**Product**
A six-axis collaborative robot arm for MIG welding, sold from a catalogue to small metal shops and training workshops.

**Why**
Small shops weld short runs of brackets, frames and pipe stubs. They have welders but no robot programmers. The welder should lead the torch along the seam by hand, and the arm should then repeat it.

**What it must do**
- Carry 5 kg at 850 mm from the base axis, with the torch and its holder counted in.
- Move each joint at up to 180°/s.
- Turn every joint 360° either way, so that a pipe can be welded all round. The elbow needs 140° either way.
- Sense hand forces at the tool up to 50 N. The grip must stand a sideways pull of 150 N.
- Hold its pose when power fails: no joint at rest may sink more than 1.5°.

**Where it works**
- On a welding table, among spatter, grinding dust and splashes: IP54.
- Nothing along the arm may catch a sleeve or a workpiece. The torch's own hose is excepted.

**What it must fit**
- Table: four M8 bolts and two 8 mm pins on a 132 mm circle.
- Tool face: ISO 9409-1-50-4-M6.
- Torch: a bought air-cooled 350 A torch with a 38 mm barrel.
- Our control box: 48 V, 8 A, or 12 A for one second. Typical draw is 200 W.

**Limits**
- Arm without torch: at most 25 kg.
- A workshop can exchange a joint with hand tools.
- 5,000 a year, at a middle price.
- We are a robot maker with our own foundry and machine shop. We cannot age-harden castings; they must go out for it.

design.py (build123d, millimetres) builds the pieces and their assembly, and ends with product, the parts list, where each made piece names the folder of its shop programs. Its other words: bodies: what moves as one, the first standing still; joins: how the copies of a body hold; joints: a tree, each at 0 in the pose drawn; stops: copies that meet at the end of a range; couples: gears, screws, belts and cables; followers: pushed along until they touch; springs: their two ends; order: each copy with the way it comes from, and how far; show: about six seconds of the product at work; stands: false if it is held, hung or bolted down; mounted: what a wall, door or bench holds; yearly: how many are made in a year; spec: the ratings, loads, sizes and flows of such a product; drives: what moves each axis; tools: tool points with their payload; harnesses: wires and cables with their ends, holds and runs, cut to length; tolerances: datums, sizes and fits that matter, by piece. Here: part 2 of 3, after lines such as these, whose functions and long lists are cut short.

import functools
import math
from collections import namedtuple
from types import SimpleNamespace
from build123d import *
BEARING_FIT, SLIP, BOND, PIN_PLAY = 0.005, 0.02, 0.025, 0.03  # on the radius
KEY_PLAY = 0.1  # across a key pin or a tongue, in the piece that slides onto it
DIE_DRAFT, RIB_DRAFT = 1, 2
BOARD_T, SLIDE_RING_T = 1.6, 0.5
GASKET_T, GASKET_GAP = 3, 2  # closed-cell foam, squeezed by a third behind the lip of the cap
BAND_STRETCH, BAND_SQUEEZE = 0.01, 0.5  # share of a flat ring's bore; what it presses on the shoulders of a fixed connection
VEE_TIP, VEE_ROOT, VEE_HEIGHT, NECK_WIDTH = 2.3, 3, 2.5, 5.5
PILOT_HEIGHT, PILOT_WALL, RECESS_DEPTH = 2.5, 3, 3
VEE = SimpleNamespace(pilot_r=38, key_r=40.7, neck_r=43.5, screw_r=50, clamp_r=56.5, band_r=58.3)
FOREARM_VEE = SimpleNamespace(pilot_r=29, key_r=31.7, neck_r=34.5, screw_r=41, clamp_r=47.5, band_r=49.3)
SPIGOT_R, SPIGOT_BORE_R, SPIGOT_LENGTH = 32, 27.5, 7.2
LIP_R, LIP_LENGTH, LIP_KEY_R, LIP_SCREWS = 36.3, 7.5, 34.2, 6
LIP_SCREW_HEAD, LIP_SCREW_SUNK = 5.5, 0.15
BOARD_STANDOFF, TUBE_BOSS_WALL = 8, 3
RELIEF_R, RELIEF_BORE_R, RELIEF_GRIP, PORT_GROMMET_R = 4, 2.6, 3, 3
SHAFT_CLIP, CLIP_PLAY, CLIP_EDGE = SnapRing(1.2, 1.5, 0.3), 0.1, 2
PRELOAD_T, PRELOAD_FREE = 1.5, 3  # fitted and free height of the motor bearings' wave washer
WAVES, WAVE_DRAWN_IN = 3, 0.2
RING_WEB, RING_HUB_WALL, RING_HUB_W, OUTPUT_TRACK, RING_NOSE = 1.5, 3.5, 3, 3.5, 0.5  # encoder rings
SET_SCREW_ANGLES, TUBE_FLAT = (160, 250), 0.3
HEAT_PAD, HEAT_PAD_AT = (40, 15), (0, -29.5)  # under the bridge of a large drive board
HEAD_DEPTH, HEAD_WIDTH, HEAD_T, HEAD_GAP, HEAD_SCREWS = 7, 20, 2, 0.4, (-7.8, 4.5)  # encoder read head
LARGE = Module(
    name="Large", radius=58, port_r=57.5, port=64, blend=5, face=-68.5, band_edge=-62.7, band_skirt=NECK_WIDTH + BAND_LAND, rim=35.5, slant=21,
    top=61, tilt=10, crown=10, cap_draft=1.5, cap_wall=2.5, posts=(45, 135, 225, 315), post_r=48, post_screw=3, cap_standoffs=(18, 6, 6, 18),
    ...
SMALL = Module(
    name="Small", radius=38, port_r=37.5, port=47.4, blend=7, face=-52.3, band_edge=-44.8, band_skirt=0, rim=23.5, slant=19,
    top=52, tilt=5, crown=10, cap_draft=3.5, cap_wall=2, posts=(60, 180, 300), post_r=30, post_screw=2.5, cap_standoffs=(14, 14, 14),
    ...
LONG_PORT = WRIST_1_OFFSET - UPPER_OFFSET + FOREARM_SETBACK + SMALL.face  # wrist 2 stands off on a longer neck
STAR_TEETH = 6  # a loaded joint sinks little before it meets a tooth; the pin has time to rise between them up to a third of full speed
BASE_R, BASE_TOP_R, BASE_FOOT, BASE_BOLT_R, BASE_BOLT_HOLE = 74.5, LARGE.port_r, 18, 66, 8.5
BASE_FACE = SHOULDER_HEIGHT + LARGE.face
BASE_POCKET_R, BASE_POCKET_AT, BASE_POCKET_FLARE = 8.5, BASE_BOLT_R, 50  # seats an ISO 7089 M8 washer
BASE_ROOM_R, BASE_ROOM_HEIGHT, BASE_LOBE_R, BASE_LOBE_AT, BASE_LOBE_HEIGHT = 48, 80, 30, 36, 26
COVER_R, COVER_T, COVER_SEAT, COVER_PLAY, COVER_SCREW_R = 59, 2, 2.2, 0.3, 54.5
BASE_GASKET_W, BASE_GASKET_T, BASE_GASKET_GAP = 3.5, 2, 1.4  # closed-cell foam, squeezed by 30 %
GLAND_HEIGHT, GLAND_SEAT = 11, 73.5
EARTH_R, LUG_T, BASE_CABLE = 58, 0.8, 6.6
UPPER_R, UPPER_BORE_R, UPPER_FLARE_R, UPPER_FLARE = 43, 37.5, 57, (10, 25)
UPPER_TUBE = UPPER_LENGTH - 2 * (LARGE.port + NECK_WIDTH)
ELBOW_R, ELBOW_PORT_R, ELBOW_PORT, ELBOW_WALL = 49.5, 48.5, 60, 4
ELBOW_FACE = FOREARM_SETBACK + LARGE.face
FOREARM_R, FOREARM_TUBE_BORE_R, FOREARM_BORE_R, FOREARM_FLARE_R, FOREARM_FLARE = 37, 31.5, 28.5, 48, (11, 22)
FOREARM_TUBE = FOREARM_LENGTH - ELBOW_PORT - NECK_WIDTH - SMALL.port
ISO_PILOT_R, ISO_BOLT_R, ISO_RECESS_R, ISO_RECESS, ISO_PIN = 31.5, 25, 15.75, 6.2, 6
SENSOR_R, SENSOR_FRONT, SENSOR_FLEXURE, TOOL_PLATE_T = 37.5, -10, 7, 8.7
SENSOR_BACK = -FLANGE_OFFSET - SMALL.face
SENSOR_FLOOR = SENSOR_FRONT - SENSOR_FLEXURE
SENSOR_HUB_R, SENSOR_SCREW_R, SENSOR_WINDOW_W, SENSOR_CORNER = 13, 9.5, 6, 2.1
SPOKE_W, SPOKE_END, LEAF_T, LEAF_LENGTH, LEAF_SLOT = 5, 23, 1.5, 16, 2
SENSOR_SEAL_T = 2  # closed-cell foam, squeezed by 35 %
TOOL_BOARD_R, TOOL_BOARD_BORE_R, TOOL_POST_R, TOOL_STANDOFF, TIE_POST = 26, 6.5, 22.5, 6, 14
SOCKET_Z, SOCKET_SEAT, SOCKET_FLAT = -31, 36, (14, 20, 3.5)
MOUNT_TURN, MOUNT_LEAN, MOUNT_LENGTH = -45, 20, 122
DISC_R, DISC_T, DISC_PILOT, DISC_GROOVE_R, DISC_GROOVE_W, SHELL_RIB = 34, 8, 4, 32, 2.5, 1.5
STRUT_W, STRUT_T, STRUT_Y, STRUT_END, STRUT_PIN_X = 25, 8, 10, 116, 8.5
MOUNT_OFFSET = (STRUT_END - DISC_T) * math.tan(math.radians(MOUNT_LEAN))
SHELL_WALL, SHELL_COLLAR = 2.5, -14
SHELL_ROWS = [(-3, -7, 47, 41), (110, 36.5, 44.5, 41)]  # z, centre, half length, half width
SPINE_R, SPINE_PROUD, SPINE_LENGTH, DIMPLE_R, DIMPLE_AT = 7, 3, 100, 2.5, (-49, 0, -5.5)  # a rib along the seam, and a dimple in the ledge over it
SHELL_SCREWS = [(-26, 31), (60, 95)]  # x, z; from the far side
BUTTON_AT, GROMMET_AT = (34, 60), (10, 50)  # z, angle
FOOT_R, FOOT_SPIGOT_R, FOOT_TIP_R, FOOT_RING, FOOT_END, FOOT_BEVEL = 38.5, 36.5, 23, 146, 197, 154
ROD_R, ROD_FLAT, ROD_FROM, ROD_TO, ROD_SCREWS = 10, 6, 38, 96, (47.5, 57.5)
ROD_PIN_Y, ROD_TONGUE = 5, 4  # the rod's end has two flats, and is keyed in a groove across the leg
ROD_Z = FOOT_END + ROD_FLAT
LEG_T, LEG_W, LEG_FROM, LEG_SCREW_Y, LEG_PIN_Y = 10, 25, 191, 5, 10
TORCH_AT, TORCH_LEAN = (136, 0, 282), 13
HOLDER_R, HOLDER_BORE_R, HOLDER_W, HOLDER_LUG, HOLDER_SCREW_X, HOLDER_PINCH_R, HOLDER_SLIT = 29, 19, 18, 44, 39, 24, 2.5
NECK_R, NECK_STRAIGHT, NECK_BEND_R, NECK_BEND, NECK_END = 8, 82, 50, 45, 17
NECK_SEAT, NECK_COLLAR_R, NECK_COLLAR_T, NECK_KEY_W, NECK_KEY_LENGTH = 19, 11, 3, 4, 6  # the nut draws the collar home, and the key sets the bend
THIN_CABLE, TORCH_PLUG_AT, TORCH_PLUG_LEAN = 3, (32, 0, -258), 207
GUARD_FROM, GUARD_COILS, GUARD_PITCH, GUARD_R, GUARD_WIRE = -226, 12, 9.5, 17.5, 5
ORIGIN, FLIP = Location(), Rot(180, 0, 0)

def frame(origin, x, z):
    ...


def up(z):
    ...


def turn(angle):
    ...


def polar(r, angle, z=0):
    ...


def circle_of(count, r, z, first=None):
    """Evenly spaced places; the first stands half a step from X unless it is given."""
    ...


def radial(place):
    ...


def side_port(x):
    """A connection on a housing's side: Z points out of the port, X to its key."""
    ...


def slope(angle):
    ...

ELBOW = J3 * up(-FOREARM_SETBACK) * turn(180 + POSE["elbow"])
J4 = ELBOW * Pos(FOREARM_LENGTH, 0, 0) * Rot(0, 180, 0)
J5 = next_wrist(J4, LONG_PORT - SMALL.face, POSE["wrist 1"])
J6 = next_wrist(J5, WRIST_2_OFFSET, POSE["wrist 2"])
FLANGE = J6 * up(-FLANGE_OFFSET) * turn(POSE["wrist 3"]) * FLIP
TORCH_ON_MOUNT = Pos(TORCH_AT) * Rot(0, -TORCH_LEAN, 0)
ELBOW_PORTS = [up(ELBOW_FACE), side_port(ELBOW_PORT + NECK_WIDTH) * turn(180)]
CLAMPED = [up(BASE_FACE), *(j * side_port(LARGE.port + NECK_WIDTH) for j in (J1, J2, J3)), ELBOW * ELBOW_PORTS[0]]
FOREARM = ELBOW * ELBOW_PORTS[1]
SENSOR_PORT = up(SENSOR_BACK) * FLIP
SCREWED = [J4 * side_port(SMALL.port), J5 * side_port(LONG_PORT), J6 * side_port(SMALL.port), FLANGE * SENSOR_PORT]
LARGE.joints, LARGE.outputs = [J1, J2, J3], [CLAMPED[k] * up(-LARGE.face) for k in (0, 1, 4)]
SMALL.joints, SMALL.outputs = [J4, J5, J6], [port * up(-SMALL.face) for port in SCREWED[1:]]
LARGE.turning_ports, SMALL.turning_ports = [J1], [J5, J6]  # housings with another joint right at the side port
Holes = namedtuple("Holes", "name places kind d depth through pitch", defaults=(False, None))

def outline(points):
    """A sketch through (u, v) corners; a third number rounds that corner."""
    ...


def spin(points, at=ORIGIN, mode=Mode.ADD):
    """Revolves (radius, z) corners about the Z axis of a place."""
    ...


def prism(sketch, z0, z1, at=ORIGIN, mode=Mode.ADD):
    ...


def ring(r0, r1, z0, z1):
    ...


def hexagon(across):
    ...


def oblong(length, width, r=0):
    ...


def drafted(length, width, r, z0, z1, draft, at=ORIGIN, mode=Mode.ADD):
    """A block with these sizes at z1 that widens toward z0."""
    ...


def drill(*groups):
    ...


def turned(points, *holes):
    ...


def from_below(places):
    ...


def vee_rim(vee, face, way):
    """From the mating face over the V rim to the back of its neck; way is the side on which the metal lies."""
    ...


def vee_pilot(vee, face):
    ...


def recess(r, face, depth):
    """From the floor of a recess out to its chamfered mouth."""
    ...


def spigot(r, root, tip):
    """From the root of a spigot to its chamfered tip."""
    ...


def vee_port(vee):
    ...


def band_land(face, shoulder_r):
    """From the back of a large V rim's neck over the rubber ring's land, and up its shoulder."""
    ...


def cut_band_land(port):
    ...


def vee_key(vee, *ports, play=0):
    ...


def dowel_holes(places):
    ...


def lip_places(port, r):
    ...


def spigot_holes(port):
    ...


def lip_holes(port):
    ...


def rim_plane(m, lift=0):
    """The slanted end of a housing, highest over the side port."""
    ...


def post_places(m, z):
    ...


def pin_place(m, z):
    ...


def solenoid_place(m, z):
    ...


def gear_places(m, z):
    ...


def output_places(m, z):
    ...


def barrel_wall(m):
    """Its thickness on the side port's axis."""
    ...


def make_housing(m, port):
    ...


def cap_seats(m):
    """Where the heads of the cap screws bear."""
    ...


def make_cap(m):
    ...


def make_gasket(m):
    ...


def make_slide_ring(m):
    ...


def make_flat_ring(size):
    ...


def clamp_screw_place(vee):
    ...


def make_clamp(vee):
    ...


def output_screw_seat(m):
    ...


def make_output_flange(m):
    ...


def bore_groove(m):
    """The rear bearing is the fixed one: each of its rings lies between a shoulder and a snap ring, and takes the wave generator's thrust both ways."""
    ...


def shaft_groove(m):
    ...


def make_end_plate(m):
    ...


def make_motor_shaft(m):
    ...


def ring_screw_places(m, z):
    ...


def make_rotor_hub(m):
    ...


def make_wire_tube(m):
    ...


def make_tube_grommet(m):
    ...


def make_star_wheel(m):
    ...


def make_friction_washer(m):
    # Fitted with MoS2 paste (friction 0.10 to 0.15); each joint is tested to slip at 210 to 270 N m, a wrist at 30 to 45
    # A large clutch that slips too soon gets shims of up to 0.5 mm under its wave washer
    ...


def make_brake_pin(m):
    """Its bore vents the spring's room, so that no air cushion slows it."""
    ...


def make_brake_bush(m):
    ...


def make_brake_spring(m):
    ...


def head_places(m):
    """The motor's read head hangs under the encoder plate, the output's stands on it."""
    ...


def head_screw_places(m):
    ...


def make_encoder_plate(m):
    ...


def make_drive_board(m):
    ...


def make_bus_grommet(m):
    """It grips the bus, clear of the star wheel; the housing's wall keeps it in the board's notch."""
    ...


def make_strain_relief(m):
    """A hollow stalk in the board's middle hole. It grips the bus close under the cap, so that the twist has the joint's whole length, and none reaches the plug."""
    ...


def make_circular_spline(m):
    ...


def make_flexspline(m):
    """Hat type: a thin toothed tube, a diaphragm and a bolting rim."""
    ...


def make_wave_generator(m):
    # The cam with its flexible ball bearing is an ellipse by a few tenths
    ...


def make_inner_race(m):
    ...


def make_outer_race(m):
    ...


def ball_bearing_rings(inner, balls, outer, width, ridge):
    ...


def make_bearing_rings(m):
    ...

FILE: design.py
def make_wave_spring(inner, outer, fitted, strip, layers=1):
    """Wavy rings with a gap, crest on crest."""
    rise = (fitted + WAVE_DRAWN_IN - layers * strip + (layers - 1) * strip / 4) / layers
    with BuildPart() as spring:
        for k in range(layers):
            height = lambda angle: k * (rise + 0.75 * strip) + rise * (1 - (-1) ** k * math.cos(math.radians(WAVES * angle))) / 2
            edges = [Edge.make_spline([polar(r, angle, height(angle)).position for angle in range(5, 360, 5)]) for r in (inner, outer)]
            add(Solid.extrude(Face.make_surface_from_curves(*edges), (0, 0, strip)))
    return spring.part


def make_tube_bearing_rings(m):
    _, outer, width = m.tube_bearing
    return ball_bearing_rings(m.tube_end_r, m.tube_end_r + 1, outer, width, 0.6)


def make_motor_ring(m):
    """A shallow cup, screwed to the hub's end."""
    top, bore = m.hub_top + RING_WEB, m.tube_r + 0.4
    screws = ring_screw_places(m, top)
    return turned([(m.star_seat_r, m.motor_ring), (m.ring_r, m.motor_ring), (m.ring_r, top), (bore, top), (bore, m.hub_top), (m.star_seat_r, m.hub_top)],
                  Holes("", screws, "drill", 2.2, RING_WEB, True), Holes("", screws, "sink", 3.8, 1.2))


def make_output_ring(m):
    """The magnetic track, under a hub with two set screws; its nose stands on the inner ring of the tube's bearing."""
    foot, track, nose, hub = m.plate + m.tube_bearing[2], m.plate_top + OUTPUT_TRACK, m.tube_end_r + 0.7, m.tube_end_r + RING_HUB_WALL
    return turned([(m.tube_end_r, foot), (nose, foot), (nose, foot + RING_NOSE), (m.ring_r, foot + RING_NOSE), (m.ring_r, track), (hub, track), (hub, m.tube_top), (m.tube_end_r, m.tube_top)],
                  Holes("", set_screw_places(m, RING_HUB_WALL), "drill", 2, RING_HUB_WALL + 0.5, True))


def set_screw_places(m, out):
    return [radial(polar(m.tube_end_r + out, angle, m.tube_top - RING_HUB_W / 2)) for angle in SET_SCREW_ANGLES]


def make_port_grommet(m):
    """It grips the bus in the barrel's wall, on the axis of the joint at the side port, so that the bend behind it lies still."""
    bore, neck, lip, wall = m.bus_d / 2, PORT_GROMMET_R + 0.1, PORT_GROMMET_R + 0.7, barrel_wall(m)
    return turned([(bore, -wall - 0.8, 1.5), (neck, -wall - 0.8), (lip, -wall), (neck, -wall), (neck, 0), (lip, 0), (lip, 1, 0.5), (bore, 1, 1)])


def make_heat_pad():
    with BuildPart() as pad:
        prism(oblong(*HEAT_PAD), 0, BOARD_STANDOFF)
    return pad.part


def make_shaft_seal(m):
    lip, case = m.journal_r - 0.05, m.seal_r + 0.05
    return turned([(lip, 0), (lip + 0.8, 0), (lip + 1.2, m.seal_w / 2), (case - 1, m.seal_w / 2), (case - 1, 0), (case, 0), (case, m.seal_w), (lip + 0.6, m.seal_w), (lip, 0.5)])


def make_stator(m):
    bore, coil = m.rotor_r + 0.5, m.stator_r - 1.5
    with BuildPart() as stator:
        spin(ring(bore, m.stator_r - BOND, m.stack, m.stack_top))
        spin([(r, z, 2) for r, z in ring(bore + 1, coil, m.stack - m.end_turn, m.stack_top + m.end_turn)])
    return stator.part


def split_ring(inner, outer, z, thickness, gap):
    with BuildPart() as clip:
        spin(ring(inner, outer, z, z + thickness))
        prism(oblong(outer, gap), z, z + thickness, Pos(outer, 0, 0), Mode.SUBTRACT)
    return clip.part


def make_circlip(m):
    return split_ring(m.star_seat_r - m.clip_depth, 1.17 * m.star_seat_r, m.clip, m.clip_t, 3)


def make_bore_clip(m):
    (thickness, width, _), (floor, z) = m.bore_clip, bore_groove(m)[1]
    return split_ring(floor - width, floor, z, thickness, 5)


def make_shaft_clip(m):
    (thickness, width, _), floor = SHAFT_CLIP, shaft_groove(m)[0][0]
    return split_ring(floor, floor + width, m.bearing_lip, thickness, 2)


def armature(m):
    """Radius, foot and top of the solenoid's armature, pulled in."""
    return m.solenoid_d / 4, m.solenoid_h / 4, m.solenoid_h - m.stroke - 1.5


def make_solenoid(m):
    (r, foot, top), rod = armature(m), m.plunger_d / 2 + 0.03
    return turned([(rod, -m.plate_t), (m.nose[0] / 2, -m.plate_t), (m.nose[0] / 2, 0), (m.solenoid_d / 2, 0), (m.solenoid_d / 2, m.solenoid_h, 0.5), (rod, m.solenoid_h),
                   (rod, top + m.stroke), (r + 0.1, top + m.stroke), (r + 0.1, foot), (rod, foot)])


def make_plunger(m):
    """It pushes the pin's head out of the star wheel's path; its top is the release button."""
    (r, foot, top), rod, tip = armature(m), m.plunger_d / 2, m.pin_head + m.pin_head_h - m.plate_top
    return turned([(0, tip), (rod, tip), (rod, foot), (r, foot), (r, top), (rod, top), (rod, m.solenoid_h + 0.5), (0, m.solenoid_h + 0.5)])


def make_read_head(m):
    with BuildPart() as head:
        prism(oblong(HEAD_DEPTH, HEAD_WIDTH, 1), 0, HEAD_T)
        prism(oblong(HEAD_DEPTH, 4.4), 0, m.head_h)
        drill(Holes("", [Pos(0, y, HEAD_T) for y in HEAD_SCREWS], "drill", 2.2, HEAD_T, True))
    return head.part


# ---------------------------------------------------------------- standard parts
SOCKET_HEAD = {2: (3.8, 1.5), 2.5: (4.5, 2), 3: (5.5, 2.5), 4: (7, 3), 5: (8.5, 4), 6: (10, 5)}  # ISO 4762: head, key
BUTTON_HEAD = {2.5: (4.7, 1.5, 1.5), 3: (5.7, 1.65, 2)}  # ISO 7380: head, height, key


def screw(d, length, head, key, socket):
    top = head[-1][1]
    with BuildPart() as part:
        spin([(0, -length), (0.38 * d, -length), (d / 2, 0.12 * d - length), *head, (0, top)])
        prism(hexagon(key), top - socket, top, mode=Mode.SUBTRACT)
    return part.part


def make_cap_screw(d, length):
    head, key = SOCKET_HEAD[d]
    return screw(d, length, [(d / 2, 0), (head / 2, 0), (head / 2, 0.9 * d), (head / 2 - 0.1 * d, d)], key, 0.55 * d)


def make_button_screw(d, length):
    head, height, key = BUTTON_HEAD[d]
    return screw(d, length, [(d / 2, 0), (head / 2, 0), (head / 2, 0.15 * height), (0.4 * head, 0.7 * height, height), (0.62 * key, height)], key, 0.6 * height)


def make_sunk_screw(d, length, head, key):
    return screw(d, length, [(d / 2, (d - head) / 2), (head / 2, 0)], key, 0.4 * d)


def make_set_screw(d, length, key):
    return screw(d, length, [(d / 2, 0)], key, 0.6 * d)


def make_tapping_screw():
    return screw(2.9, 9.5, [(1.45, 0), (2.75, 0), (2.75, 1.4), (1.8, 2.4)], 2, 1.3)


def make_dowel(d, length):
    return turned([(0, 0), (d / 2 - 0.2, 0), (d / 2, 0.4), (d / 2, length - 0.4), (d / 2 - 0.2, length), (0, length)])


def standoff_thread(length):
    return min(length - 1, 6)


def make_standoff(d, length, stud):
    with BuildPart() as standoff:
        prism(hexagon(2 * d - 0.5), 0, length)
        spin(ring(0, d / 2, -stud, 0))
        drill(Holes("", [up(length)], "flat", d, standoff_thread(length)))
    return standoff.part


def make_gland():
    with BuildPart() as gland:
        spin([(0, -8), (6, -8), (6, 5.5), (8.4, 5.5), (8.4, 16.5, 3), (6, 22), (0, 22)])
        prism(hexagon(15), 0, 3.5, turn(30))
        Hole(BASE_CABLE / 2)
    return gland.part


# ---------------------------------------------------------------- base, tubes and elbow
def base_outside():
    return [*vee_pilot(VEE, BASE_FACE), *vee_rim(VEE, BASE_FACE, -1), *band_land(BASE_FACE, BASE_TOP_R), (BASE_R, BASE_FOOT, 10), (BASE_R, 0)]


def base_room():
    throat = VEE.pilot_r - PILOT_WALL
    return [(BASE_ROOM_R, 0), (BASE_ROOM_R, BASE_ROOM_HEIGHT, 5), (throat, BASE_ROOM_HEIGHT), (throat, BASE_FACE + PILOT_HEIGHT)]


def base_pocket():
    """A V with a round nose, open outward, about the X axis."""
    apex, reach = BASE_POCKET_AT - BASE_POCKET_R / math.sin(math.radians(BASE_POCKET_FLARE)), 22
    return [(apex + reach, reach * slope(BASE_POCKET_FLARE)), (apex, 0, BASE_POCKET_R), (apex + reach, -reach * slope(BASE_POCKET_FLARE))]


EARTH, SCREEN = from_below(circle_of(2, EARTH_R, BASE_LOBE_HEIGHT))
COVER_FACE = COVER_SEAT - COVER_T


def lobed(middle_r, lobe_r, corner=0):
    """The outline of the base's hollow, or one that runs round it."""
    with BuildSketch() as sketch:
        Circle(middle_r)
        with Locations(*(place * turn(180) for place in circle_of(4, BASE_LOBE_AT, 0, 0))):
            Circle(lobe_r)
        if corner:
            fillet([v for v in sketch.vertices() if abs(math.hypot(v.X, v.Y) - middle_r) < 0.001], corner)
    return sketch.sketch


def cover_sketch(inset=0):
    return lobed(COVER_R - inset, BASE_LOBE_R + BASE_GASKET_W + COVER_PLAY - inset, 3 + inset)


def base_gasket_sketch(inset=0):
    return lobed(BASE_ROOM_R + BASE_GASKET_W - inset, BASE_LOBE_R + BASE_GASKET_W - inset, 3 + inset)


def cover_screws(z):
    return from_below(circle_of(4, COVER_SCREW_R, z))


COVER_HOLES = [Holes("cover screws", cover_screws(0), "drill", 3.4, COVER_T, True), Holes("cover screws", cover_screws(0), "sink", LIP_SCREW_HEAD, 1.5)]


def base_holes():
    return SimpleNamespace(
        under=[Holes("M8 bolts", from_below(circle_of(4, BASE_BOLT_R, 0)), "drill", BASE_BOLT_HOLE, BASE_FOOT, True),
               Holes("locating pins", from_below(circle_of(2, BASE_BOLT_R, 0, 120)), "ream", 8, 10), Holes("earth screws", [EARTH, SCREEN], "tap", 4, 8.5),
               Holes("cover screws", cover_screws(COVER_SEAT), "tap", 3, 7)],
        key=[vee_key(VEE, up(BASE_FACE))],
        gland=[Holes("gland seat", [radial(Pos(BASE_R, 0, GLAND_HEIGHT))], "flat", 18, BASE_R - GLAND_SEAT),
               Holes("gland", [radial(Pos(GLAND_SEAT, 0, GLAND_HEIGHT))], "tap", 12, 9, True, 1.5)])


def make_base():
    holes = base_holes()
    with BuildPart() as base:
        spin([*base_outside(), *base_room()[:-1]])
        for place in circle_of(4, 0, 0):
            prism(outline(base_pocket()), BASE_FOOT, BASE_FACE, place, Mode.SUBTRACT)
        for place in circle_of(4, BASE_LOBE_AT, 0, 0):
            spin(ring(0, BASE_LOBE_R, 0, BASE_LOBE_HEIGHT), place * turn(180), Mode.SUBTRACT)
        prism(cover_sketch(), 0, COVER_SEAT, mode=Mode.SUBTRACT)
        prism(base_gasket_sketch(), 0, COVER_SEAT + BASE_GASKET_GAP, mode=Mode.SUBTRACT)
        drill(*holes.under, *holes.key, *holes.gland)
    return base.part


def make_base_cover():
    with BuildPart() as cover:
        prism(cover_sketch(COVER_PLAY), 0, COVER_T)
        drill(*COVER_HOLES)
    return cover.part


def make_base_gasket():
    with BuildPart() as gasket:
        prism(base_gasket_sketch(COVER_PLAY), 0, BASE_GASKET_T)
        prism(base_gasket_sketch(BASE_GASKET_W + 1), 0, BASE_GASKET_T, mode=Mode.SUBTRACT)
    return gasket.part


def flared_end(vee, flare_r, flare, tube_r):
    return [*vee_rim(vee, 0, 1), (flare_r, NECK_WIDTH), (flare_r, flare[0], 4), (tube_r, flare[1], 15)]


UPPER_END = flared_end(VEE, UPPER_FLARE_R, UPPER_FLARE, UPPER_R)
FOREARM_END = flared_end(FOREARM_VEE, FOREARM_FLARE_R, FOREARM_FLARE, FOREARM_R)
FOREARM_LIP = [(FOREARM_R, FOREARM_TUBE - LIP_LENGTH), (LIP_R, FOREARM_TUBE - LIP_LENGTH), (LIP_R, FOREARM_TUBE)]
FOREARM_SOCKET = recess(SPIGOT_R, FOREARM_TUBE, -LIP_LENGTH - 0.5)
FOREARM_BORE = [(FOREARM_TUBE_BORE_R, FOREARM_SOCKET[0][1]), (FOREARM_TUBE_BORE_R, FOREARM_FLARE[1]), (FOREARM_BORE_R, FOREARM_FLARE[1] - 3), (FOREARM_BORE_R, RECESS_DEPTH)]
UPPER_HOLES = vee_key(VEE, FLIP, up(UPPER_TUBE), play=KEY_PLAY)
FOREARM_HOLES = [vee_key(FOREARM_VEE, FLIP, play=KEY_PLAY), *lip_holes(up(FOREARM_TUBE) * FLIP)]


def make_upper_tube():
    end = [(UPPER_BORE_R, RECESS_DEPTH), *recess(VEE.pilot_r, 0, RECESS_DEPTH), *UPPER_END]
    return turned([*end, *((r, UPPER_TUBE - z, *rounding) for r, z, *rounding in end[::-1])], UPPER_HOLES)


def make_forearm_tube():
    return turned([*recess(FOREARM_VEE.pilot_r, 0, RECESS_DEPTH), *FOREARM_END, *FOREARM_LIP, *FOREARM_SOCKET[::-1], *FOREARM_BORE], *FOREARM_HOLES)


@functools.cache
def elbow_body(inset=0):
    """A cone that closes in a ball, with the forearm's neck on its side; inset gives the room inside."""
    r, top = ELBOW_R - inset, ELBOW_FACE - NECK_WIDTH
    lean = math.atan2(LARGE.port_r, top) - math.asin(ELBOW_R / math.hypot(LARGE.port_r, top))
    end = top - 1.5 * inset
    tangent = (r * math.cos(lean), -r * math.sin(lean))
    with BuildPart() as body:
        with BuildSketch(Plane(turn(180) * Plane.XZ.location)):
            with BuildLine():
                RadiusArc((0, -r), tangent, -r)
                Polyline(tangent, (r / math.cos(lean) + end * math.tan(lean), end), (0, end), (0, -r))
            make_face()
        revolve(axis=Axis.Z)
        spin(ring(0, ELBOW_PORT_R - inset, 0, ELBOW_PORT - 1.5 * inset), side_port(0))
        if not inset:
            fillet([e for e in body.edges() if e.geom_type != GeomType.LINE and 5 < (e @ 0.5).X < ELBOW_PORT - 1 and abs(math.hypot((e @ 0.5).Y, (e @ 0.5).Z) - ELBOW_PORT_R) < 0.01], 3)
    return body.part


ELBOW_HOLES = [vee_key(vee, port) for vee, port in zip((VEE, FOREARM_VEE), ELBOW_PORTS)]


def make_elbow():
    with BuildPart() as elbow:
        add(elbow_body())
        add(elbow_body(ELBOW_WALL), mode=Mode.SUBTRACT)
        for vee, port in zip((VEE, FOREARM_VEE), ELBOW_PORTS):
            spin(vee_port(vee), port)
            spin(ring(0, vee.pilot_r - PILOT_WALL, -20, 0), port, Mode.SUBTRACT)
        cut_band_land(ELBOW_PORTS[0])
        drill(*ELBOW_HOLES)
    return elbow.part


# ---------------------------------------------------------------- sensing flange
SOCKET = radial(Pos(SOCKET_SEAT, 0, SOCKET_Z))
SENSOR_SPIGOT = [*spigot(SPIGOT_R - SLIP, SENSOR_BACK, SENSOR_BACK - SPIGOT_LENGTH)[::-1], (SENSOR_R, SENSOR_BACK)]
SENSOR_NOSE = [(SENSOR_R, SENSOR_FRONT - 1), (SENSOR_R - 1, SENSOR_FRONT)]
SENSOR_ROOM = [(SPIGOT_BORE_R, SENSOR_BACK - SPIGOT_LENGTH), (SPIGOT_BORE_R, SENSOR_FLOOR, 1), (0, SENSOR_FLOOR)]
TOOL_POSTS = from_below(circle_of(2, TOOL_POST_R, SENSOR_FLOOR, 45))  # on the rigid rim, so that the wires' pull isn't measured
SENSOR_HOLES = SimpleNamespace(
    hub=[Holes("tool plate screws", circle_of(4, SENSOR_SCREW_R, SENSOR_FRONT), "tap", 4, SENSOR_FLEXURE, True),
         Holes("tool plate pins", circle_of(2, SENSOR_SCREW_R, SENSOR_FRONT, 0), "ream", 3, 5.2),
         Holes("standoffs", circle_of(2, TOOL_POST_R, SENSOR_FRONT, 45), "tap", 2.5, SENSOR_FLEXURE, True)],
    socket=[Holes("socket", [SOCKET], "tap", 8, 10, True, 0.5)],
    spigot=spigot_holes(SENSOR_PORT))


def sensor_window():
    """It runs in along one spoke, round the hub, and out along the next spoke."""
    side, far = SPOKE_W / 2, SPOKE_W / 2 + SENSOR_WINDOW_W
    half = [(SENSOR_HUB_R, SENSOR_HUB_R * slope(22.5)), (SENSOR_HUB_R, side, SENSOR_CORNER), (SPOKE_END, side, SENSOR_CORNER), (SPOKE_END, far, SENSOR_CORNER),
            ((SENSOR_HUB_R + SENSOR_WINDOW_W) * math.sqrt(2) - far, far)]
    return [*half, *((v, u, *r) for u, v, *r in half[::-1])]


LEAF_SLOT_AT = SPOKE_END + LEAF_T + LEAF_SLOT / 2


def make_sensor_body():
    """A cup whose floor is the flexure: a hub on four spokes, each of which ends on a leaf that gives along the spoke."""
    with BuildPart() as body:
        spin([*SENSOR_ROOM[::-1], *SENSOR_SPIGOT, *SENSOR_NOSE, (0, SENSOR_FRONT)])
        for place in circle_of(4, 0, 0, 0):
            prism(outline(sensor_window()), SENSOR_FLOOR, SENSOR_FRONT, place, Mode.SUBTRACT)
        with BuildSketch(Plane.XY.offset(SENSOR_FRONT)):
            with PolarLocations(LEAF_SLOT_AT, 4):
                SlotOverall(LEAF_LENGTH, LEAF_SLOT, rotation=90)
        extrude(amount=-SENSOR_FLEXURE - 1, mode=Mode.SUBTRACT)
        prism(oblong(*SOCKET_FLAT), 0, SENSOR_R - SOCKET_SEAT, SOCKET, Mode.SUBTRACT)
        drill(*SENSOR_HOLES.hub, *SENSOR_HOLES.socket, *SENSOR_HOLES.spigot)
    return body.part


TOOL_PLATE_BACK = [(SENSOR_HUB_R, SENSOR_FRONT), (SENSOR_HUB_R, -TOOL_PLATE_T), (ISO_PILOT_R, -TOOL_PLATE_T)]
TOOL_PLATE_RIM = spigot(ISO_PILOT_R, -TOOL_PLATE_T, 0)
TOOL_PLATE_RECESS = [*recess(ISO_RECESS_R, 0, -ISO_RECESS)[::-1], (0, -ISO_RECESS)]
TOOL_PLATE_SCREWS = circle_of(4, SENSOR_SCREW_R, -ISO_RECESS)
TOOL_PIN_HOLE = Holes("tool pin", [Pos(ISO_BOLT_R, 0, 0)], "ream", ISO_PIN, 6)
HUB_PIN_HOLES = Holes("hub pins", circle_of(2, SENSOR_SCREW_R, -ISO_RECESS, 0), "ream", 3, -SENSOR_FRONT - ISO_RECESS, True)
TOOL_PLATE_HOLES = [Holes("tool screws", circle_of(4, ISO_BOLT_R, 0), "tap", 6, TOOL_PLATE_T, True), TOOL_PIN_HOLE, HUB_PIN_HOLES,
                    Holes("hub screws", TOOL_PLATE_SCREWS, "drill", 4.5, -SENSOR_FRONT - ISO_RECESS, True),
                    Holes("hub screws", TOOL_PLATE_SCREWS, "sink", 9, 3)]


def make_tool_plate():
    return turned([(0, SENSOR_FRONT), *TOOL_PLATE_BACK, *TOOL_PLATE_RIM[1:], *TOOL_PLATE_RECESS], *TOOL_PLATE_HOLES)


def make_sensor_seal():
    """It covers the flexure's windows, and so shuts the tool's screw holes off from the inside."""
    return turned(ring(SENSOR_HUB_R, ISO_PILOT_R, 0, SENSOR_SEAL_T))


def make_gauge_foil():
    """Each spoke has two half bridges of silicon gauges: one across its width, and one from its root to its tip."""
    with BuildPart() as foil:
        for angle in (0, 90):
            prism(oblong(2 * SPOKE_END, SPOKE_W), 0, 0.3, turn(angle))
        prism(oblong(4, 7), 0, 1)
    return foil.part


TOOL_BOARD = up(SENSOR_FLOOR - TOOL_STANDOFF - BOARD_T)
TOOL_BOARD_SEATS = [p * up(TOOL_STANDOFF + BOARD_T) for p in TOOL_POSTS]
TOOL_BOARD_HOLES = Holes("standoffs", circle_of(2, TOOL_POST_R, BOARD_T, 45), "drill", 2.7, BOARD_T, True)


def make_tool_board():
    return turned(ring(TOOL_BOARD_BORE_R, TOOL_BOARD_R, 0, BOARD_T), TOOL_BOARD_HOLES)


def make_tool_socket():
    with BuildPart() as socket:  # IEC 61076-2-104, M8 with eight poles
        spin(ring(0, 4, -8, 8))
        prism(hexagon(11), 0, 2)
    return socket.part


PLUG_TAIL = Pos(-15, 0, 11.3)


def make_angled_plug():
    """An M8 plug: coupling nut along Z, cable leaving along -X."""
    with BuildPart() as plug:
        spin([(4, 0), (5.2, 0), (5.2, 7), (4.6, 7), (4.6, 16, 2.5), (0, 16), (0, 5), (4, 5)])
        spin([(0, 0), (4, 0), (4, 9), (2.8, 15), (0, 15)], PLUG_TAIL * turn(180) * radial(ORIGIN) * up(-15))
    return plug.part


# ---------------------------------------------------------------- hand-guiding mount
DISC_OUTSIDE = [*spigot(ISO_RECESS_R - SLIP, 0, -DISC_PILOT)[::-1], (DISC_R, 0), (DISC_R, DISC_T)]
DISC_GROOVE = ring(DISC_GROOVE_R, DISC_R, (DISC_T - DISC_GROOVE_W) / 2, (DISC_T + DISC_GROOVE_W) / 2)
DISC_SCREWS = circle_of(4, ISO_BOLT_R, DISC_T, 0)
STRUT_SEAT, FOOT_SEAT = 1.5, STRUT_END + 40
STRUT_PLACES = [Pos(0, y, 0) for y in (-STRUT_Y, STRUT_Y)]
DISC_HOLES = [Holes("flange screws", from_below(circle_of(4, ISO_BOLT_R, 0, 0)), "drill", 6.6, DISC_T, True),
              Holes("flange pin", [polar(ISO_BOLT_R, -MOUNT_TURN) * FLIP], "ream", ISO_PIN, DISC_T, True),
              Holes("strut screws", [p * up(-DISC_PILOT) * FLIP for p in STRUT_PLACES], "drill", 5.5, DISC_T + DISC_PILOT, True),
              Holes("strut screw heads", [p * up(-DISC_PILOT) * FLIP for p in STRUT_PLACES], "flat", 9, STRUT_SEAT + DISC_PILOT)]
STRUT_LENGTH = math.hypot(MOUNT_OFFSET, STRUT_END - DISC_T)
STRUT_ENDS = [Rot(0, -MOUNT_LEAN, 0) * FLIP, up(STRUT_LENGTH) * Rot(0, -MOUNT_LEAN, 0)]
STRUT_HOLES = [Holes("ends", STRUT_ENDS, "tap", 5, 11.5), dowel_holes([end * Pos(x, 0, 0) for end, x in zip(STRUT_ENDS, (STRUT_PIN_X, -STRUT_PIN_X))])]
DISC_PINS = [p * Pos(STRUT_PIN_X, 0, DISC_T) for p in STRUT_PLACES]


def make_mount_disc():
    with BuildPart() as disc:
        spin([(0, -DISC_PILOT), *DISC_OUTSIDE, (0, DISC_T)])
        spin(DISC_GROOVE, mode=Mode.SUBTRACT)
        drill(*DISC_HOLES, dowel_holes(DISC_PINS))
    return disc.part


def make_mount_strut():
    with BuildPart() as strut:
        prism(oblong(STRUT_W, STRUT_T), -STRUT_W, STRUT_LENGTH + STRUT_W)
        for end in STRUT_ENDS:
            split(bisect_by=Plane(end), keep=Keep.BOTTOM)
        drill(*STRUT_HOLES)
    return strut.part


def oval(z, x, a, b):
    with BuildSketch(Plane.XY.offset(z)) as sketch:
        with Locations((x, 0)):
            Ellipse(a, b)
    return sketch.sketch

@functools.cache
def shell_body(inset=0):
    """A collar round the flange, a ledge, a leaning oval grip with a spine, and a rounded foot; inset gives the room inside."""
    (z0, x0, a0, b0), (z1, x1, a1, b1) = SHELL_ROWS
    collar, foot = SENSOR_R + 0.5 + SHELL_WALL - inset, FOOT_SPIGOT_R + SHELL_WALL - inset
    rows = [(SHELL_COLLAR - inset, 0, collar, collar), (z0 - 4 + inset, 0, collar, collar), (z0 + inset, x0, a0 - inset, b0 - inset)]
    rounds = []
    for angle in range(0, 76, 15):  # the foot is rounded
        down, inward = math.sin(math.radians(angle)) / math.sin(math.radians(75)), (1 - math.cos(math.radians(angle))) / (1 - math.cos(math.radians(75)))
        z = z1 + (MOUNT_LENGTH - z1 - 1.5 * inset) * down
        x = x1 + (z - z1) * slope(MOUNT_LEAN)
        rounds.append((z, x + (MOUNT_OFFSET - x) * inward, a1 - inset + (foot - a1 + inset) * inward, b1 - inset + (foot - b1 + inset) * inward))
    with BuildPart() as body:
        loft([oval(*row) for row in [*rows, rounds[0]]], ruled=True)
        loft([oval(*row) for row in rounds])
        r, spine = SPINE_R - inset, frame((x0 - a0, 0, z0), (z1 - z0, 0, x0 - a0 - x1 + a1), (x1 - a1 - x0 + a0, 0, z1 - z0))
        spin([(0, inset), (r, 1 + inset, r / 2), (r, SPINE_LENGTH - 1 - inset, r / 2), (0, SPINE_LENGTH - inset)], spine * Pos(SPINE_R - SPINE_PROUD, 0, 4))
        if inset:
            extrude(oval(*rounds[-1]), 3 * inset)
    return body.part


def on_shell(z, angle):
    """A place on the grip's skin, with Z pointing outward."""
    (z0, *first), (z1, *last) = SHELL_ROWS
    x, a, b = (u + (v - u) * (z - z0) / (z1 - z0) for u, v in zip(first, last))
    c, s = math.cos(math.radians(angle)), math.sin(math.radians(angle))
    return frame((x + a * c, b * s, z), (-a * s, b * c, 0), (c / a, s / b, -c / a * slope(MOUNT_LEAN)))


BUTTON, GROMMET = on_shell(*BUTTON_AT), on_shell(*GROMMET_AT)
SHELL_HOLES = [Holes("button", [BUTTON * up(0.1)], "drill", 16.2, 5, True), Holes("grommet", [GROMMET * up(0.1)], "drill", 7, 4, True)]
SHELL_SEAT = 2.5


def shell_bosses(side):
    return [Pos(x, 0, z) * Rot(-90 * side, 0, 0) for x, z in SHELL_SCREWS]


def screw_well(wall=0, floor=0):
    return [(0, SHELL_SEAT - floor), (3.2 + wall, SHELL_SEAT - floor), (3.2 + wall + 50 * slope(DIE_DRAFT), 50), (0, 50)]


def make_shell(side, drilled=True):
    """The front half (side 1) carries the button and the screws' bosses, the back half their wells."""
    with BuildPart() as rib:  # it bears in the disc's groove, so the hand's force goes through the sensor
        drafted(4 * DISC_R, SHELL_RIB, 0, 45, -1, 0.55, up(DISC_T / 2) * Rot(-90 * side, 0, 0))
        Hole(DISC_GROOVE_R + 0.15)
    with BuildPart() as room:
        add(shell_body(SHELL_WALL))
        add(rib.part, mode=Mode.SUBTRACT)
        for boss in shell_bosses(side):
            spin([(0, -1), (2.8, -1), (3.3, 50), (0, 50)] if side > 0 else screw_well(1.8, SHELL_SEAT + 1), boss, Mode.SUBTRACT)
    with BuildPart() as shell:
        add(shell_body())
        add(room.part, mode=Mode.SUBTRACT)
        with Locations(Pos(DIMPLE_AT) * Rot(0, -90, 0)):
            Sphere(DIMPLE_R, mode=Mode.SUBTRACT)
        split(bisect_by=Plane.ZX, keep=Keep.TOP if side > 0 else Keep.BOTTOM)
        if side > 0:
            drill(*SHELL_HOLES * drilled, Holes("screws", from_below(shell_bosses(side)), "flat", 2.3, 8))
        else:
            for boss in shell_bosses(side):
                spin(screw_well(), boss, Mode.SUBTRACT)
            drill(Holes("screws", from_below(shell_bosses(side)), "drill", 3.2, SHELL_SEAT, True))
    return shell.part


def make_button():
    return turned([(0, -14), (7, -14), (7, -10), (8, -10), (8, 0), (9.5, 0), (9.5, 1), (8.5, 2), (6, 2), (6, 1.2), (5, 1.2), (5, 2.5, 0.8), (0, 2.5)])


def make_button_nut():
    with BuildPart() as nut:
        prism(hexagon(19), -2.5, 0)
        Hole(8)
    return nut.part


def make_shell_grommet():
    return turned([(THIN_CABLE / 2, -4.5), (3.4, -4.5), (4.1, -2.9), (3.55, -2.9), (3.55, 0), (5.5, 0), (5.5, 2, 1.2), (THIN_CABLE / 2, 2)])


# ---------------------------------------------------------------- torch bracket
FOOT_OUTSIDE = [*spigot(FOOT_SPIGOT_R, MOUNT_LENGTH, STRUT_END)[::-1], (FOOT_R, MOUNT_LENGTH), (FOOT_R, FOOT_RING), (FOOT_TIP_R, FOOT_END)]
FOOT = Pos(MOUNT_OFFSET, 0, 0)
FOOT_PINS = [p * Pos(-STRUT_PIN_X, 0, STRUT_END) * FLIP for p in STRUT_PLACES]
ROD_PINS = [Pos(sum(ROD_SCREWS) / 2, y, FOOT_END) for y in (-ROD_PIN_Y, ROD_PIN_Y)]
FOOT_HOLES = SimpleNamespace(
    tip=[Holes("strut screw heads", [p * up(FOOT_END) for p in STRUT_PLACES], "flat", 10, FOOT_END - FOOT_SEAT),
         Holes("rod screws", [Pos(x - MOUNT_OFFSET, 0, FOOT_END) for x in ROD_SCREWS], "tap", 5, 11.5), dowel_holes([FOOT.inverse() * p for p in ROD_PINS])],
    root=[Holes("strut screws", [p * up(STRUT_END) * FLIP for p in STRUT_PLACES], "drill", 5.5, FOOT_SEAT - STRUT_END, True), dowel_holes(FOOT_PINS)])
FOOT_FLAT = Pos(-FOOT_R, 0, FOOT_BEVEL) * Rot(0, -45, 0)


def make_bracket_foot():
    with BuildPart() as foot:
        spin([(0, STRUT_END), *FOOT_OUTSIDE, (0, FOOT_END)])
        drill(*FOOT_HOLES.tip, *FOOT_HOLES.root)
        split(bisect_by=Plane(FOOT_FLAT), keep=Keep.BOTTOM)
    return foot.part


ROD_SEAT, ROD_END, TONGUE_ROOT, TONGUE_TOP = 4, ROD_TO + ROD_TONGUE, ROD_TO - 0.5, ROD_FLAT - KEY_PLAY
ROD_HOLES = SimpleNamespace(
    top=[Holes("foot screw heads", [Pos(x, 0, ROD_R) for x in ROD_SCREWS], "flat", 9, ROD_R - ROD_SEAT),
         Holes("foot screws", [Pos(x, 0, ROD_SEAT) for x in ROD_SCREWS], "drill", 5.5, ROD_SEAT + ROD_FLAT, True)],
    flat=dowel_holes(from_below([up(-ROD_Z) * p for p in ROD_PINS])),
    tongue=Holes("leg screws", [radial(Pos(ROD_END, y, 0)) for y in (-LEG_SCREW_Y, LEG_SCREW_Y)], "tap", 5, 11.5),
    plug=Holes("end plug", [radial(Pos(ROD_FROM, 0, 0)) * FLIP], "flat", 10, 4))


def make_bracket_rod():
    with BuildPart() as rod:
        spin(ring(0, ROD_R, ROD_FROM, ROD_END), side_port(0))
        split(bisect_by=Plane.XY.offset(-ROD_FLAT), keep=Keep.TOP)
        prism(outline(ring(TONGUE_ROOT, ROD_END, -ROD_R, ROD_R)), TONGUE_TOP, ROD_R, mode=Mode.SUBTRACT)
        drill(*ROD_HOLES.top, ROD_HOLES.flat, ROD_HOLES.tongue, ROD_HOLES.plug)
    return rod.part


HOLDER_FACE = TORCH_ON_MOUNT * up(-HOLDER_W / 2)
HOLDER_SCREWS = [Pos(-HOLDER_SCREW_X, y, HOLDER_W / 2) for y in (-LEG_SCREW_Y, LEG_SCREW_Y)]
HOLDER_PINS = [Pos(-HOLDER_SCREW_X, y, -HOLDER_W / 2) for y in (-LEG_PIN_Y, LEG_PIN_Y)]
LEG_PINS = [TORCH_ON_MOUNT * p for p in HOLDER_PINS]
LEG_HOLES = [Holes("rod screws", [radial(Pos(ROD_TO + LEG_T, y, ROD_Z)) for y in (-LEG_SCREW_Y, LEG_SCREW_Y)], "drill", 5.5, LEG_T, True),
             Holes("holder screws", [TORCH_ON_MOUNT * p * up(-HOLDER_W) for p in HOLDER_SCREWS], "tap", 5, 8.5), dowel_holes(LEG_PINS)]


def make_bracket_leg():
    with BuildPart() as leg:
        prism(oblong(LEG_T, LEG_W), LEG_FROM, TORCH_AT[2], Pos(ROD_TO + LEG_T / 2, 0, 0))
        split(bisect_by=Plane(HOLDER_FACE), keep=Keep.BOTTOM)
        prism(outline(ring(ROD_TO, ROD_END, -LEG_W, LEG_W)), ROD_Z - ROD_FLAT, ROD_Z + ROD_FLAT, mode=Mode.SUBTRACT)
        drill(*LEG_HOLES)
    return leg.part


PINCH_SEAT = 8
PINCH_SCREW = radial(Pos(PINCH_SEAT, HOLDER_PINCH_R, 0))
HOLDER_HOLES = SimpleNamespace(
    lug=[Holes("leg screws", HOLDER_SCREWS, "drill", 5.5, HOLDER_W, True)],
    pins=[dowel_holes(from_below(HOLDER_PINS))],
    pinch=[Holes("pinch screw head", [PINCH_SCREW * up(16)], "flat", 10, 16), Holes("pinch screw", [PINCH_SCREW], "drill", 4.5, PINCH_SEAT - HOLDER_SLIT / 2, True)],
    thread=[Holes("pinch thread", [radial(Pos(-HOLDER_SLIT / 2, HOLDER_PINCH_R, 0))], "tap", 4, 20, True)])


def holder_sketch():
    with BuildSketch() as sketch:
        Circle(HOLDER_R)
        RectangleRounded(HOLDER_LUG, LEG_W, 2, align=(Align.MAX, Align.CENTER))
        fillet([v for v in sketch.vertices() if v.X < 0 and abs(math.hypot(v.X, v.Y) - HOLDER_R) < 0.001], 7)
    return sketch.sketch


def make_torch_holder():
    with BuildPart() as holder:
        prism(holder_sketch(), -HOLDER_W / 2, HOLDER_W / 2)
        Hole(HOLDER_BORE_R)
        prism(oblong(HOLDER_SLIT, HOLDER_R), -HOLDER_W, HOLDER_W, Pos(0, HOLDER_R, 0), Mode.SUBTRACT)
        drill(*HOLDER_HOLES.lug, *HOLDER_HOLES.pins, *HOLDER_HOLES.pinch, *HOLDER_HOLES.thread)
    return holder.part


# ---------------------------------------------------------------- MIG torch and its wear parts; gas and wire pass through the bore
def neck_key(play=0, mode=Mode.ADD):
    prism(outline(ring(NECK_R - 1, NECK_COLLAR_R - 0.5 + 10 * play, -NECK_KEY_W / 2 - play, NECK_KEY_W / 2 + play)), NECK_SEAT - NECK_KEY_LENGTH - 50 * play, NECK_SEAT, mode=mode)


def make_torch_body():
    half, sleeve, socket = HOLDER_W / 2, GUARD_R - GUARD_WIRE / 2, NECK_R + SLIP
    with BuildPart() as body:
        spin([(4, -236), (sleeve, -236), (sleeve, -109), (21, -109), (23, -92, 40), (28.5, -72), (29.3, -72), (31, -45, 150), (30.5, -24), (29.9, -24), (29.9, -23), (30.5, -23),
              (30.3, -17, 15), (28, -half), (HOLDER_BORE_R, -half), (HOLDER_BORE_R, half), (15, half), (15, NECK_SEAT), (socket, NECK_SEAT), (socket, -half - 0.5), (4, -half - 0.5)])
        neck_key(0.01, Mode.SUBTRACT)
    return body.part


def make_spring_guard():
    with BuildPart() as guard:
        with BuildLine() as coil:
            Helix(GUARD_PITCH, GUARD_PITCH * GUARD_COILS, GUARD_R, center=(0, 0, GUARD_FROM))
        with BuildSketch(Plane(coil.line @ 0, z_dir=coil.line % 0)):
            Circle(GUARD_WIRE / 2)
        sweep(is_frenet=True)
    return guard.part


def make_guard_cap():
    sleeve = GUARD_R - GUARD_WIRE / 2
    return turned([(12, -246), (20, -246, 4), (20, GUARD_FROM - 2.6), (sleeve, GUARD_FROM - 2.6), (sleeve, -236), (12, -236)])


def make_neck_nut():
    half, shoulder, bore = HOLDER_W / 2, NECK_SEAT + NECK_COLLAR_T, NECK_R + 0.1
    return turned([(15, half + 0.5), (24, half + 0.5), (24, half + 5, 2), (13, half + 26, 15), (12.5, half + 52, 3), (bore, half + 52), (bore, shoulder), (15, shoulder)])


def make_torch_neck():
    with BuildPart() as neck:
        with BuildLine(Plane.XZ):
            straight = Line((0, -HOLDER_W / 2), (0, NECK_STRAIGHT))
            bend = CenterArc((-NECK_BEND_R, NECK_STRAIGHT), NECK_BEND_R, 0, NECK_BEND)
            Line(bend @ 1, bend @ 1 + (bend % 1) * (NECK_END + 10))
        with BuildSketch(Plane.XY.offset((straight @ 0).Y)):
            Circle(NECK_R)
            Circle(4, mode=Mode.SUBTRACT)
        sweep()
        spin(ring(NECK_R - 1, NECK_COLLAR_R, NECK_SEAT, NECK_SEAT + NECK_COLLAR_T))
        neck_key()
    return neck.part


def make_nozzle_seat():
    return turned([(NECK_R - SLIP, 0), (12.5, 0, 1), (12.5, 8), (10 + SLIP, 8), (10 + SLIP, 18), (NECK_R - SLIP, 18)])


def make_gas_nozzle():
    return turned([(10, 8), (11.5, 8), (11.5, 48, 30), (8.5, 64), (7.3, 64), (10, 48)])


def make_gas_diffuser():
    return turned([(1.5, 2), (4, 2), (4, 10), (6.5, 10), (6.5, 26), (5, 38), (3, 38), (3, 31), (1.5, 31)],
                  Holes("", [radial(p) for p in circle_of(4, 6.5, 22)], "drill", 2, 5.5, True))


def make_contact_tip():
    return turned([(0.6, 32), (3, 32), (3, 38), (4, 38), (4, 56), (2, 63), (0.6, 63)])


# ---------------------------------------------------------------- copies
def placed(piece, frames, places=(ORIGIN,)):
    return [f * p * piece for f in frames for p in places]


def module_copies(m):
    """The pieces that the three joints of one size share."""
    joints, outputs, (inner_ring, outer_ring) = m.joints, m.outputs, make_bearing_rings(m)
    bearings, (tube_inner, tube_outer) = [up(m.front_bearing), up(m.rear_bearing)], make_tube_bearing_rings(m)
    posts = list(zip(post_places(m, m.board_top), m.cap_standoffs))
    return SimpleNamespace(
        cap=placed(make_cap(m), joints),
        gasket=placed(make_gasket(m), joints, [rim_plane(m).location * Pos(GASKET_GAP / 2 * slope(m.slant), 0, 0)]),
        cap_screw=placed(make_button_screw(m.post_screw, 6), joints, cap_seats(m)),
        slide_ring=placed(make_slide_ring(m), joints, [up(m.band_edge)]),
        stator=placed(make_stator(m), joints),
        end_plate=placed(make_end_plate(m), joints),
        shaft_seal=placed(make_shaft_seal(m), joints, [up(m.shoulder - m.seal_w)]),
        inner_ring=placed(inner_ring, joints, bearings),
        outer_ring=placed(outer_ring, joints, bearings),
        preload=placed(make_wave_spring(m.ball_r + 1, m.bearing_r - 0.2, PRELOAD_T, m.preload_strip), joints, [up(m.tube_shoulder)]),
        shaft=placed(make_motor_shaft(m), joints),
        shaft_clip=placed(make_shaft_clip(m), joints),
        bore_clip=placed(make_bore_clip(m), joints),
        wave_generator=placed(make_wave_generator(m), joints),
        flexspline=placed(make_flexspline(m), joints),
        circular_spline=placed(make_circular_spline(m), outputs),
        inner_race=placed(make_inner_race(m), outputs),
        outer_race=placed(make_outer_race(m), joints),
        gear_screw=placed(make_cap_screw(m.screw, m.gear_screw_length), joints, from_below(gear_places(m, m.outer_race))),
        output_flange=placed(make_output_flange(m), outputs),
        output_screw=placed(make_cap_screw(m.screw, m.output_screw_length), outputs, from_below(output_places(m, output_screw_seat(m)))),
        wire_tube=placed(make_wire_tube(m), joints),
        grommet=placed(make_tube_grommet(m), outputs, [up(m.tube_foot) * FLIP]),
        hub=placed(make_rotor_hub(m), joints),
        rotor=placed(turned(ring(m.rotor_bore_r, m.rotor_r, m.stack, m.stack_top)), joints),
        wave_washer=placed(make_wave_spring(m.star_seat_r + 0.2, m.collar_r, m.clutch_t, m.clutch_strip, 2), joints, [up(m.collar - WAVE_DRAWN_IN / 2)]),
        friction_washer=placed(make_friction_washer(m), joints, [up(m.star - m.friction_t), up(m.star + m.star_t)]),
        star=placed(make_star_wheel(m), joints, [up(m.star) * turn(m.pin_angle + 180 / STAR_TEETH)]),
        circlip=placed(make_circlip(m), joints),
        bush=placed(make_brake_bush(m), joints, [pin_place(m, m.shoulder)]),
        spring=placed(make_brake_spring(m), joints, [pin_place(m, m.shoulder)]),
        pin=placed(make_brake_pin(m), joints, [pin_place(m, m.pin_head)]),
        solenoid=placed(make_solenoid(m), joints, [solenoid_place(m, m.plate_top)]),
        plunger=placed(make_plunger(m), joints, [solenoid_place(m, m.plate_top)]),
        motor_ring=placed(make_motor_ring(m), joints),
        ring_screw=placed(make_sunk_screw(2, 5, 3.8, 1.5), joints, ring_screw_places(m, m.hub_top + RING_WEB)),
        output_ring=placed(make_output_ring(m), joints),
        set_screw=placed(make_set_screw(2, 3, 0.9), joints, set_screw_places(m, 3 - TUBE_FLAT)),
        plate=placed(make_encoder_plate(m), joints, [up(m.plate)]),
        head=placed(make_read_head(m), joints, head_places(m)),
        head_screw=placed(make_cap_screw(2, 4), joints, head_screw_places(m)),
        board_standoff=placed(make_standoff(m.post_screw, BOARD_STANDOFF, 8), joints, post_places(m, m.plate_top)),
        board=placed(make_drive_board(m), joints, [up(m.board)]),
        bus_grommet=placed(make_bus_grommet(m), joints, [up(m.board)]),
        strain_relief=placed(make_strain_relief(m), joints, [up(m.board)]),
        port_grommet=placed(make_port_grommet(m), m.turning_ports, [side_port(m.radius)]),
        tube_inner=placed(tube_inner, outputs, [up(m.plate)]),
        tube_outer=placed(tube_outer, joints, [up(m.plate)]),
        lip_ring=placed(make_flat_ring(f"{m.name} lip"), outputs, [up(m.face - m.band_skirt)]),
        cap_standoff={n: placed(make_standoff(m.post_screw, n, 6), joints, [p for p, length in posts if length == n]) for n in set(m.cap_standoffs)},
    )


HALVES = [turn(0), turn(180)]
LIP_SCREW_R = LIP_R - LIP_SCREW_SUNK
PLUG = SOCKET * up(3)

if __name__ == "__main__":
    large, small = module_copies(LARGE), module_copies(SMALL)
    assembly = Compound(children=[
        ORIGIN * make_base(),  # Base-1
        *placed(make_cap_screw(4, 8), [EARTH, SCREEN], [up(LUG_T)]),  # Earth screw
        up(COVER_FACE) * make_base_cover(),  # Base cover-1
        up(COVER_SEAT) * make_base_gasket(),  # Base gasket-1
        *placed(make_sunk_screw(3, 8, LIP_SCREW_HEAD, 2.3), cover_screws(COVER_FACE)),  # Cover screw
        radial(Pos(GLAND_SEAT, 0, GLAND_HEIGHT)) * make_gland(),  # Cable gland-1
        *placed(make_housing(LARGE, LARGE.port), LARGE.joints),  # Large housing
        *placed(make_housing(SMALL, SMALL.port), [J4, J6]),  # Small housing
        J5 * make_housing(SMALL, LONG_PORT),  # Long housing-1
        CLAMPED[2] * make_upper_tube(),  # Upper tube-1
        ELBOW * make_elbow(),  # Elbow-1
        FOREARM * make_forearm_tube(),  # Forearm tube-1
        *placed(make_clamp(VEE), CLAMPED, HALVES),  # Large clamp
        *placed(make_clamp(FOREARM_VEE), [FOREARM], HALVES),  # Forearm clamp
        *placed(make_cap_screw(5, 20), [f * h * clamp_screw_place(vee) for f, vee in zip([*CLAMPED, FOREARM], [VEE] * 5 + [FOREARM_VEE]) for h in HALVES]),  # Clamp screw
        *placed(make_dowel(3, 8), [*(f * Pos(VEE.key_r, 0, -4) for f in CLAMPED), FOREARM * Pos(FOREARM_VEE.key_r, 0, -4)]),  # Key pin
        *placed(make_flat_ring("Large"), CLAMPED[2:4], [up(-LARGE.band_skirt - BAND_SQUEEZE / 2)]),  # Large flat ring
        FOREARM * up(-NECK_WIDTH - BAND_SQUEEZE / 2) * make_flat_ring("Forearm"),  # Forearm flat ring-1
        SCREWED[0] * up(-BAND_SQUEEZE / 2) * make_flat_ring("Small"),  # Small flat ring-1
        *placed(make_sunk_screw(3, 8, LIP_SCREW_HEAD, 2.3), SCREWED, lip_places(ORIGIN, LIP_SCREW_R)),  # Lip screw
        *placed(make_dowel(2, 6), SCREWED, [Pos(LIP_KEY_R, 0, -3)]),  # Wrist key pin
        *large.cap,  # Large cap
        *large.gasket,  # Large gasket
        *large.cap_screw,  # Large cap screw
        *large.slide_ring,  # Large slide ring
        *large.stator,  # Large stator
        *large.end_plate,  # Large end plate
        *large.shaft_seal,  # Large shaft seal
        *large.inner_ring,  # Large bearing inner ring
        *large.outer_ring,  # Large bearing outer ring
        *large.preload,  # Large preload washer
        *large.shaft,  # Large motor shaft
        *large.shaft_clip,  # Large shaft clip
        *large.bore_clip,  # Large bore clip
        *large.wave_generator,  # Large wave generator
        *large.flexspline,  # Large flexspline
        *large.circular_spline,  # Large circular spline
        *large.inner_race,  # Large inner race
        *large.outer_race,  # Large outer race
        *large.gear_screw,  # Large gear screw
        *large.output_flange,  # Large output flange
        *large.output_screw,  # Large output screw
        *large.wire_tube,  # Large wire tube
        *large.grommet,  # Large grommet
        *large.hub,  # Large rotor hub
        *large.rotor,  # Large rotor
        *large.wave_washer,  # Large wave washer
        *large.star,  # Large star wheel
        *large.circlip,  # Large circlip
        *large.bush,  # Large brake bush
        *large.spring,  # Large brake spring
        *large.pin,  # Large brake pin
        *large.solenoid,  # Large solenoid
        *large.plunger,  # Large plunger
        *large.motor_ring,  # Large motor encoder ring
        *large.output_ring,  # Large output encoder ring
        *large.plate,  # Large encoder plate
        *large.head,  # Large read head
        *large.head_screw,  # Large read head screw
        *large.board_standoff,  # Large board standoff
        *large.board,  # Large drive board
        *large.bus_grommet,  # Large bus grommet
        *large.strain_relief,  # Large strain relief
        *large.port_grommet,  # Large port grommet
        *large.tube_inner,  # Large tube bearing inner ring
        *large.tube_outer,  # Large tube bearing outer ring
        *large.friction_washer,  # Large friction washer
        *large.ring_screw,  # Large ring screw
        *large.set_screw,  # Large set screw
        *large.lip_ring,  # Large lip ring
        *small.cap,  # Small cap
        *small.gasket,  # Small gasket
        *small.cap_screw,  # Small cap screw
        *small.slide_ring,  # Small slide ring
        *small.stator,  # Small stator
        *small.end_plate,  # Small end plate
        *small.shaft_seal,  # Small shaft seal
        *small.inner_ring,  # Small bearing inner ring
        *small.outer_ring,  # Small bearing outer ring
        *small.preload,  # Small preload washer
        *small.shaft,  # Small motor shaft
        *small.shaft_clip,  # Small shaft clip
        *small.bore_clip,  # Small bore clip
        *small.wave_generator,  # Small wave generator
        *small.flexspline,  # Small flexspline
        *small.circular_spline,  # Small circular spline
        *small.inner_race,  # Small inner race
        *small.outer_race,  # Small outer race
        *small.gear_screw,  # Small gear screw
        *small.output_flange,  # Small output flange
        *small.output_screw,  # Small output screw
        *small.wire_tube,  # Small wire tube
        *small.grommet,  # Small grommet
        *small.hub,  # Small rotor hub
        *small.rotor,  # Small rotor
        *small.wave_washer,  # Small wave washer
        *small.star,  # Small star wheel
        *small.circlip,  # Small circlip
        *small.bush,  # Small brake bush
        *small.spring,  # Small brake spring
        *small.pin,  # Small brake pin
        *small.solenoid,  # Small solenoid
        *small.plunger,  # Small plunger
        *small.motor_ring,  # Small motor encoder ring
        *small.output_ring,  # Small output encoder ring
        *small.plate,  # Small encoder plate
        *small.head,  # Small read head
        *small.head_screw,  # Small read head screw
        *small.board_standoff,  # Small board standoff
        *small.board,  # Small drive board
        *small.bus_grommet,  # Small bus grommet
        *small.strain_relief,  # Small strain relief
        *small.port_grommet,  # Small port grommet
        *small.tube_inner,  # Small tube bearing inner ring
        *small.tube_outer,  # Small tube bearing outer ring
        *small.friction_washer,  # Small friction washer
        *small.ring_screw,  # Small ring screw
        *small.set_screw,  # Small set screw
        *small.lip_ring,  # Small lip ring
        *placed(make_heat_pad(), LARGE.joints, [Pos(*HEAT_PAD_AT, LARGE.plate_top)]),  # Large thermal pad
        *large.cap_standoff[18],  # Tall cap standoff
        *large.cap_standoff[6],  # Short cap standoff
        *small.cap_standoff[14],  # Small cap standoff
        FLANGE * make_sensor_body(),  # Sensor body-1
        FLANGE * make_tool_plate(),  # Tool plate-1
        FLANGE * up(SENSOR_FRONT) * make_sensor_seal(),  # Sensor seal-1
        *placed(make_sunk_screw(4, 10, 8.96, 2.5), [FLANGE], TOOL_PLATE_SCREWS),  # Tool plate screw
        *placed(make_dowel(3, 8), [FLANGE], circle_of(2, SENSOR_SCREW_R, SENSOR_FRONT - 4.4, 0)),  # Tool plate pin
        FLANGE * up(SENSOR_FLOOR) * FLIP * make_gauge_foil(),  # Gauge foil-1
        *placed(make_standoff(2.5, TOOL_STANDOFF, 6), [FLANGE], TOOL_POSTS),  # Tool standoff
        FLANGE * TOOL_BOARD * make_tool_board(),  # Tool board-1
        FLANGE * TOOL_BOARD_SEATS[0] * make_button_screw(2.5, 6),  # Tool board screw-1
        FLANGE * TOOL_BOARD_SEATS[1] * make_standoff(2.5, TIE_POST, 6),  # Tie post-1
        FLANGE * SOCKET * make_tool_socket(),  # Tool socket-1
        FLANGE * PLUG * make_angled_plug(),  # Tool plug-1
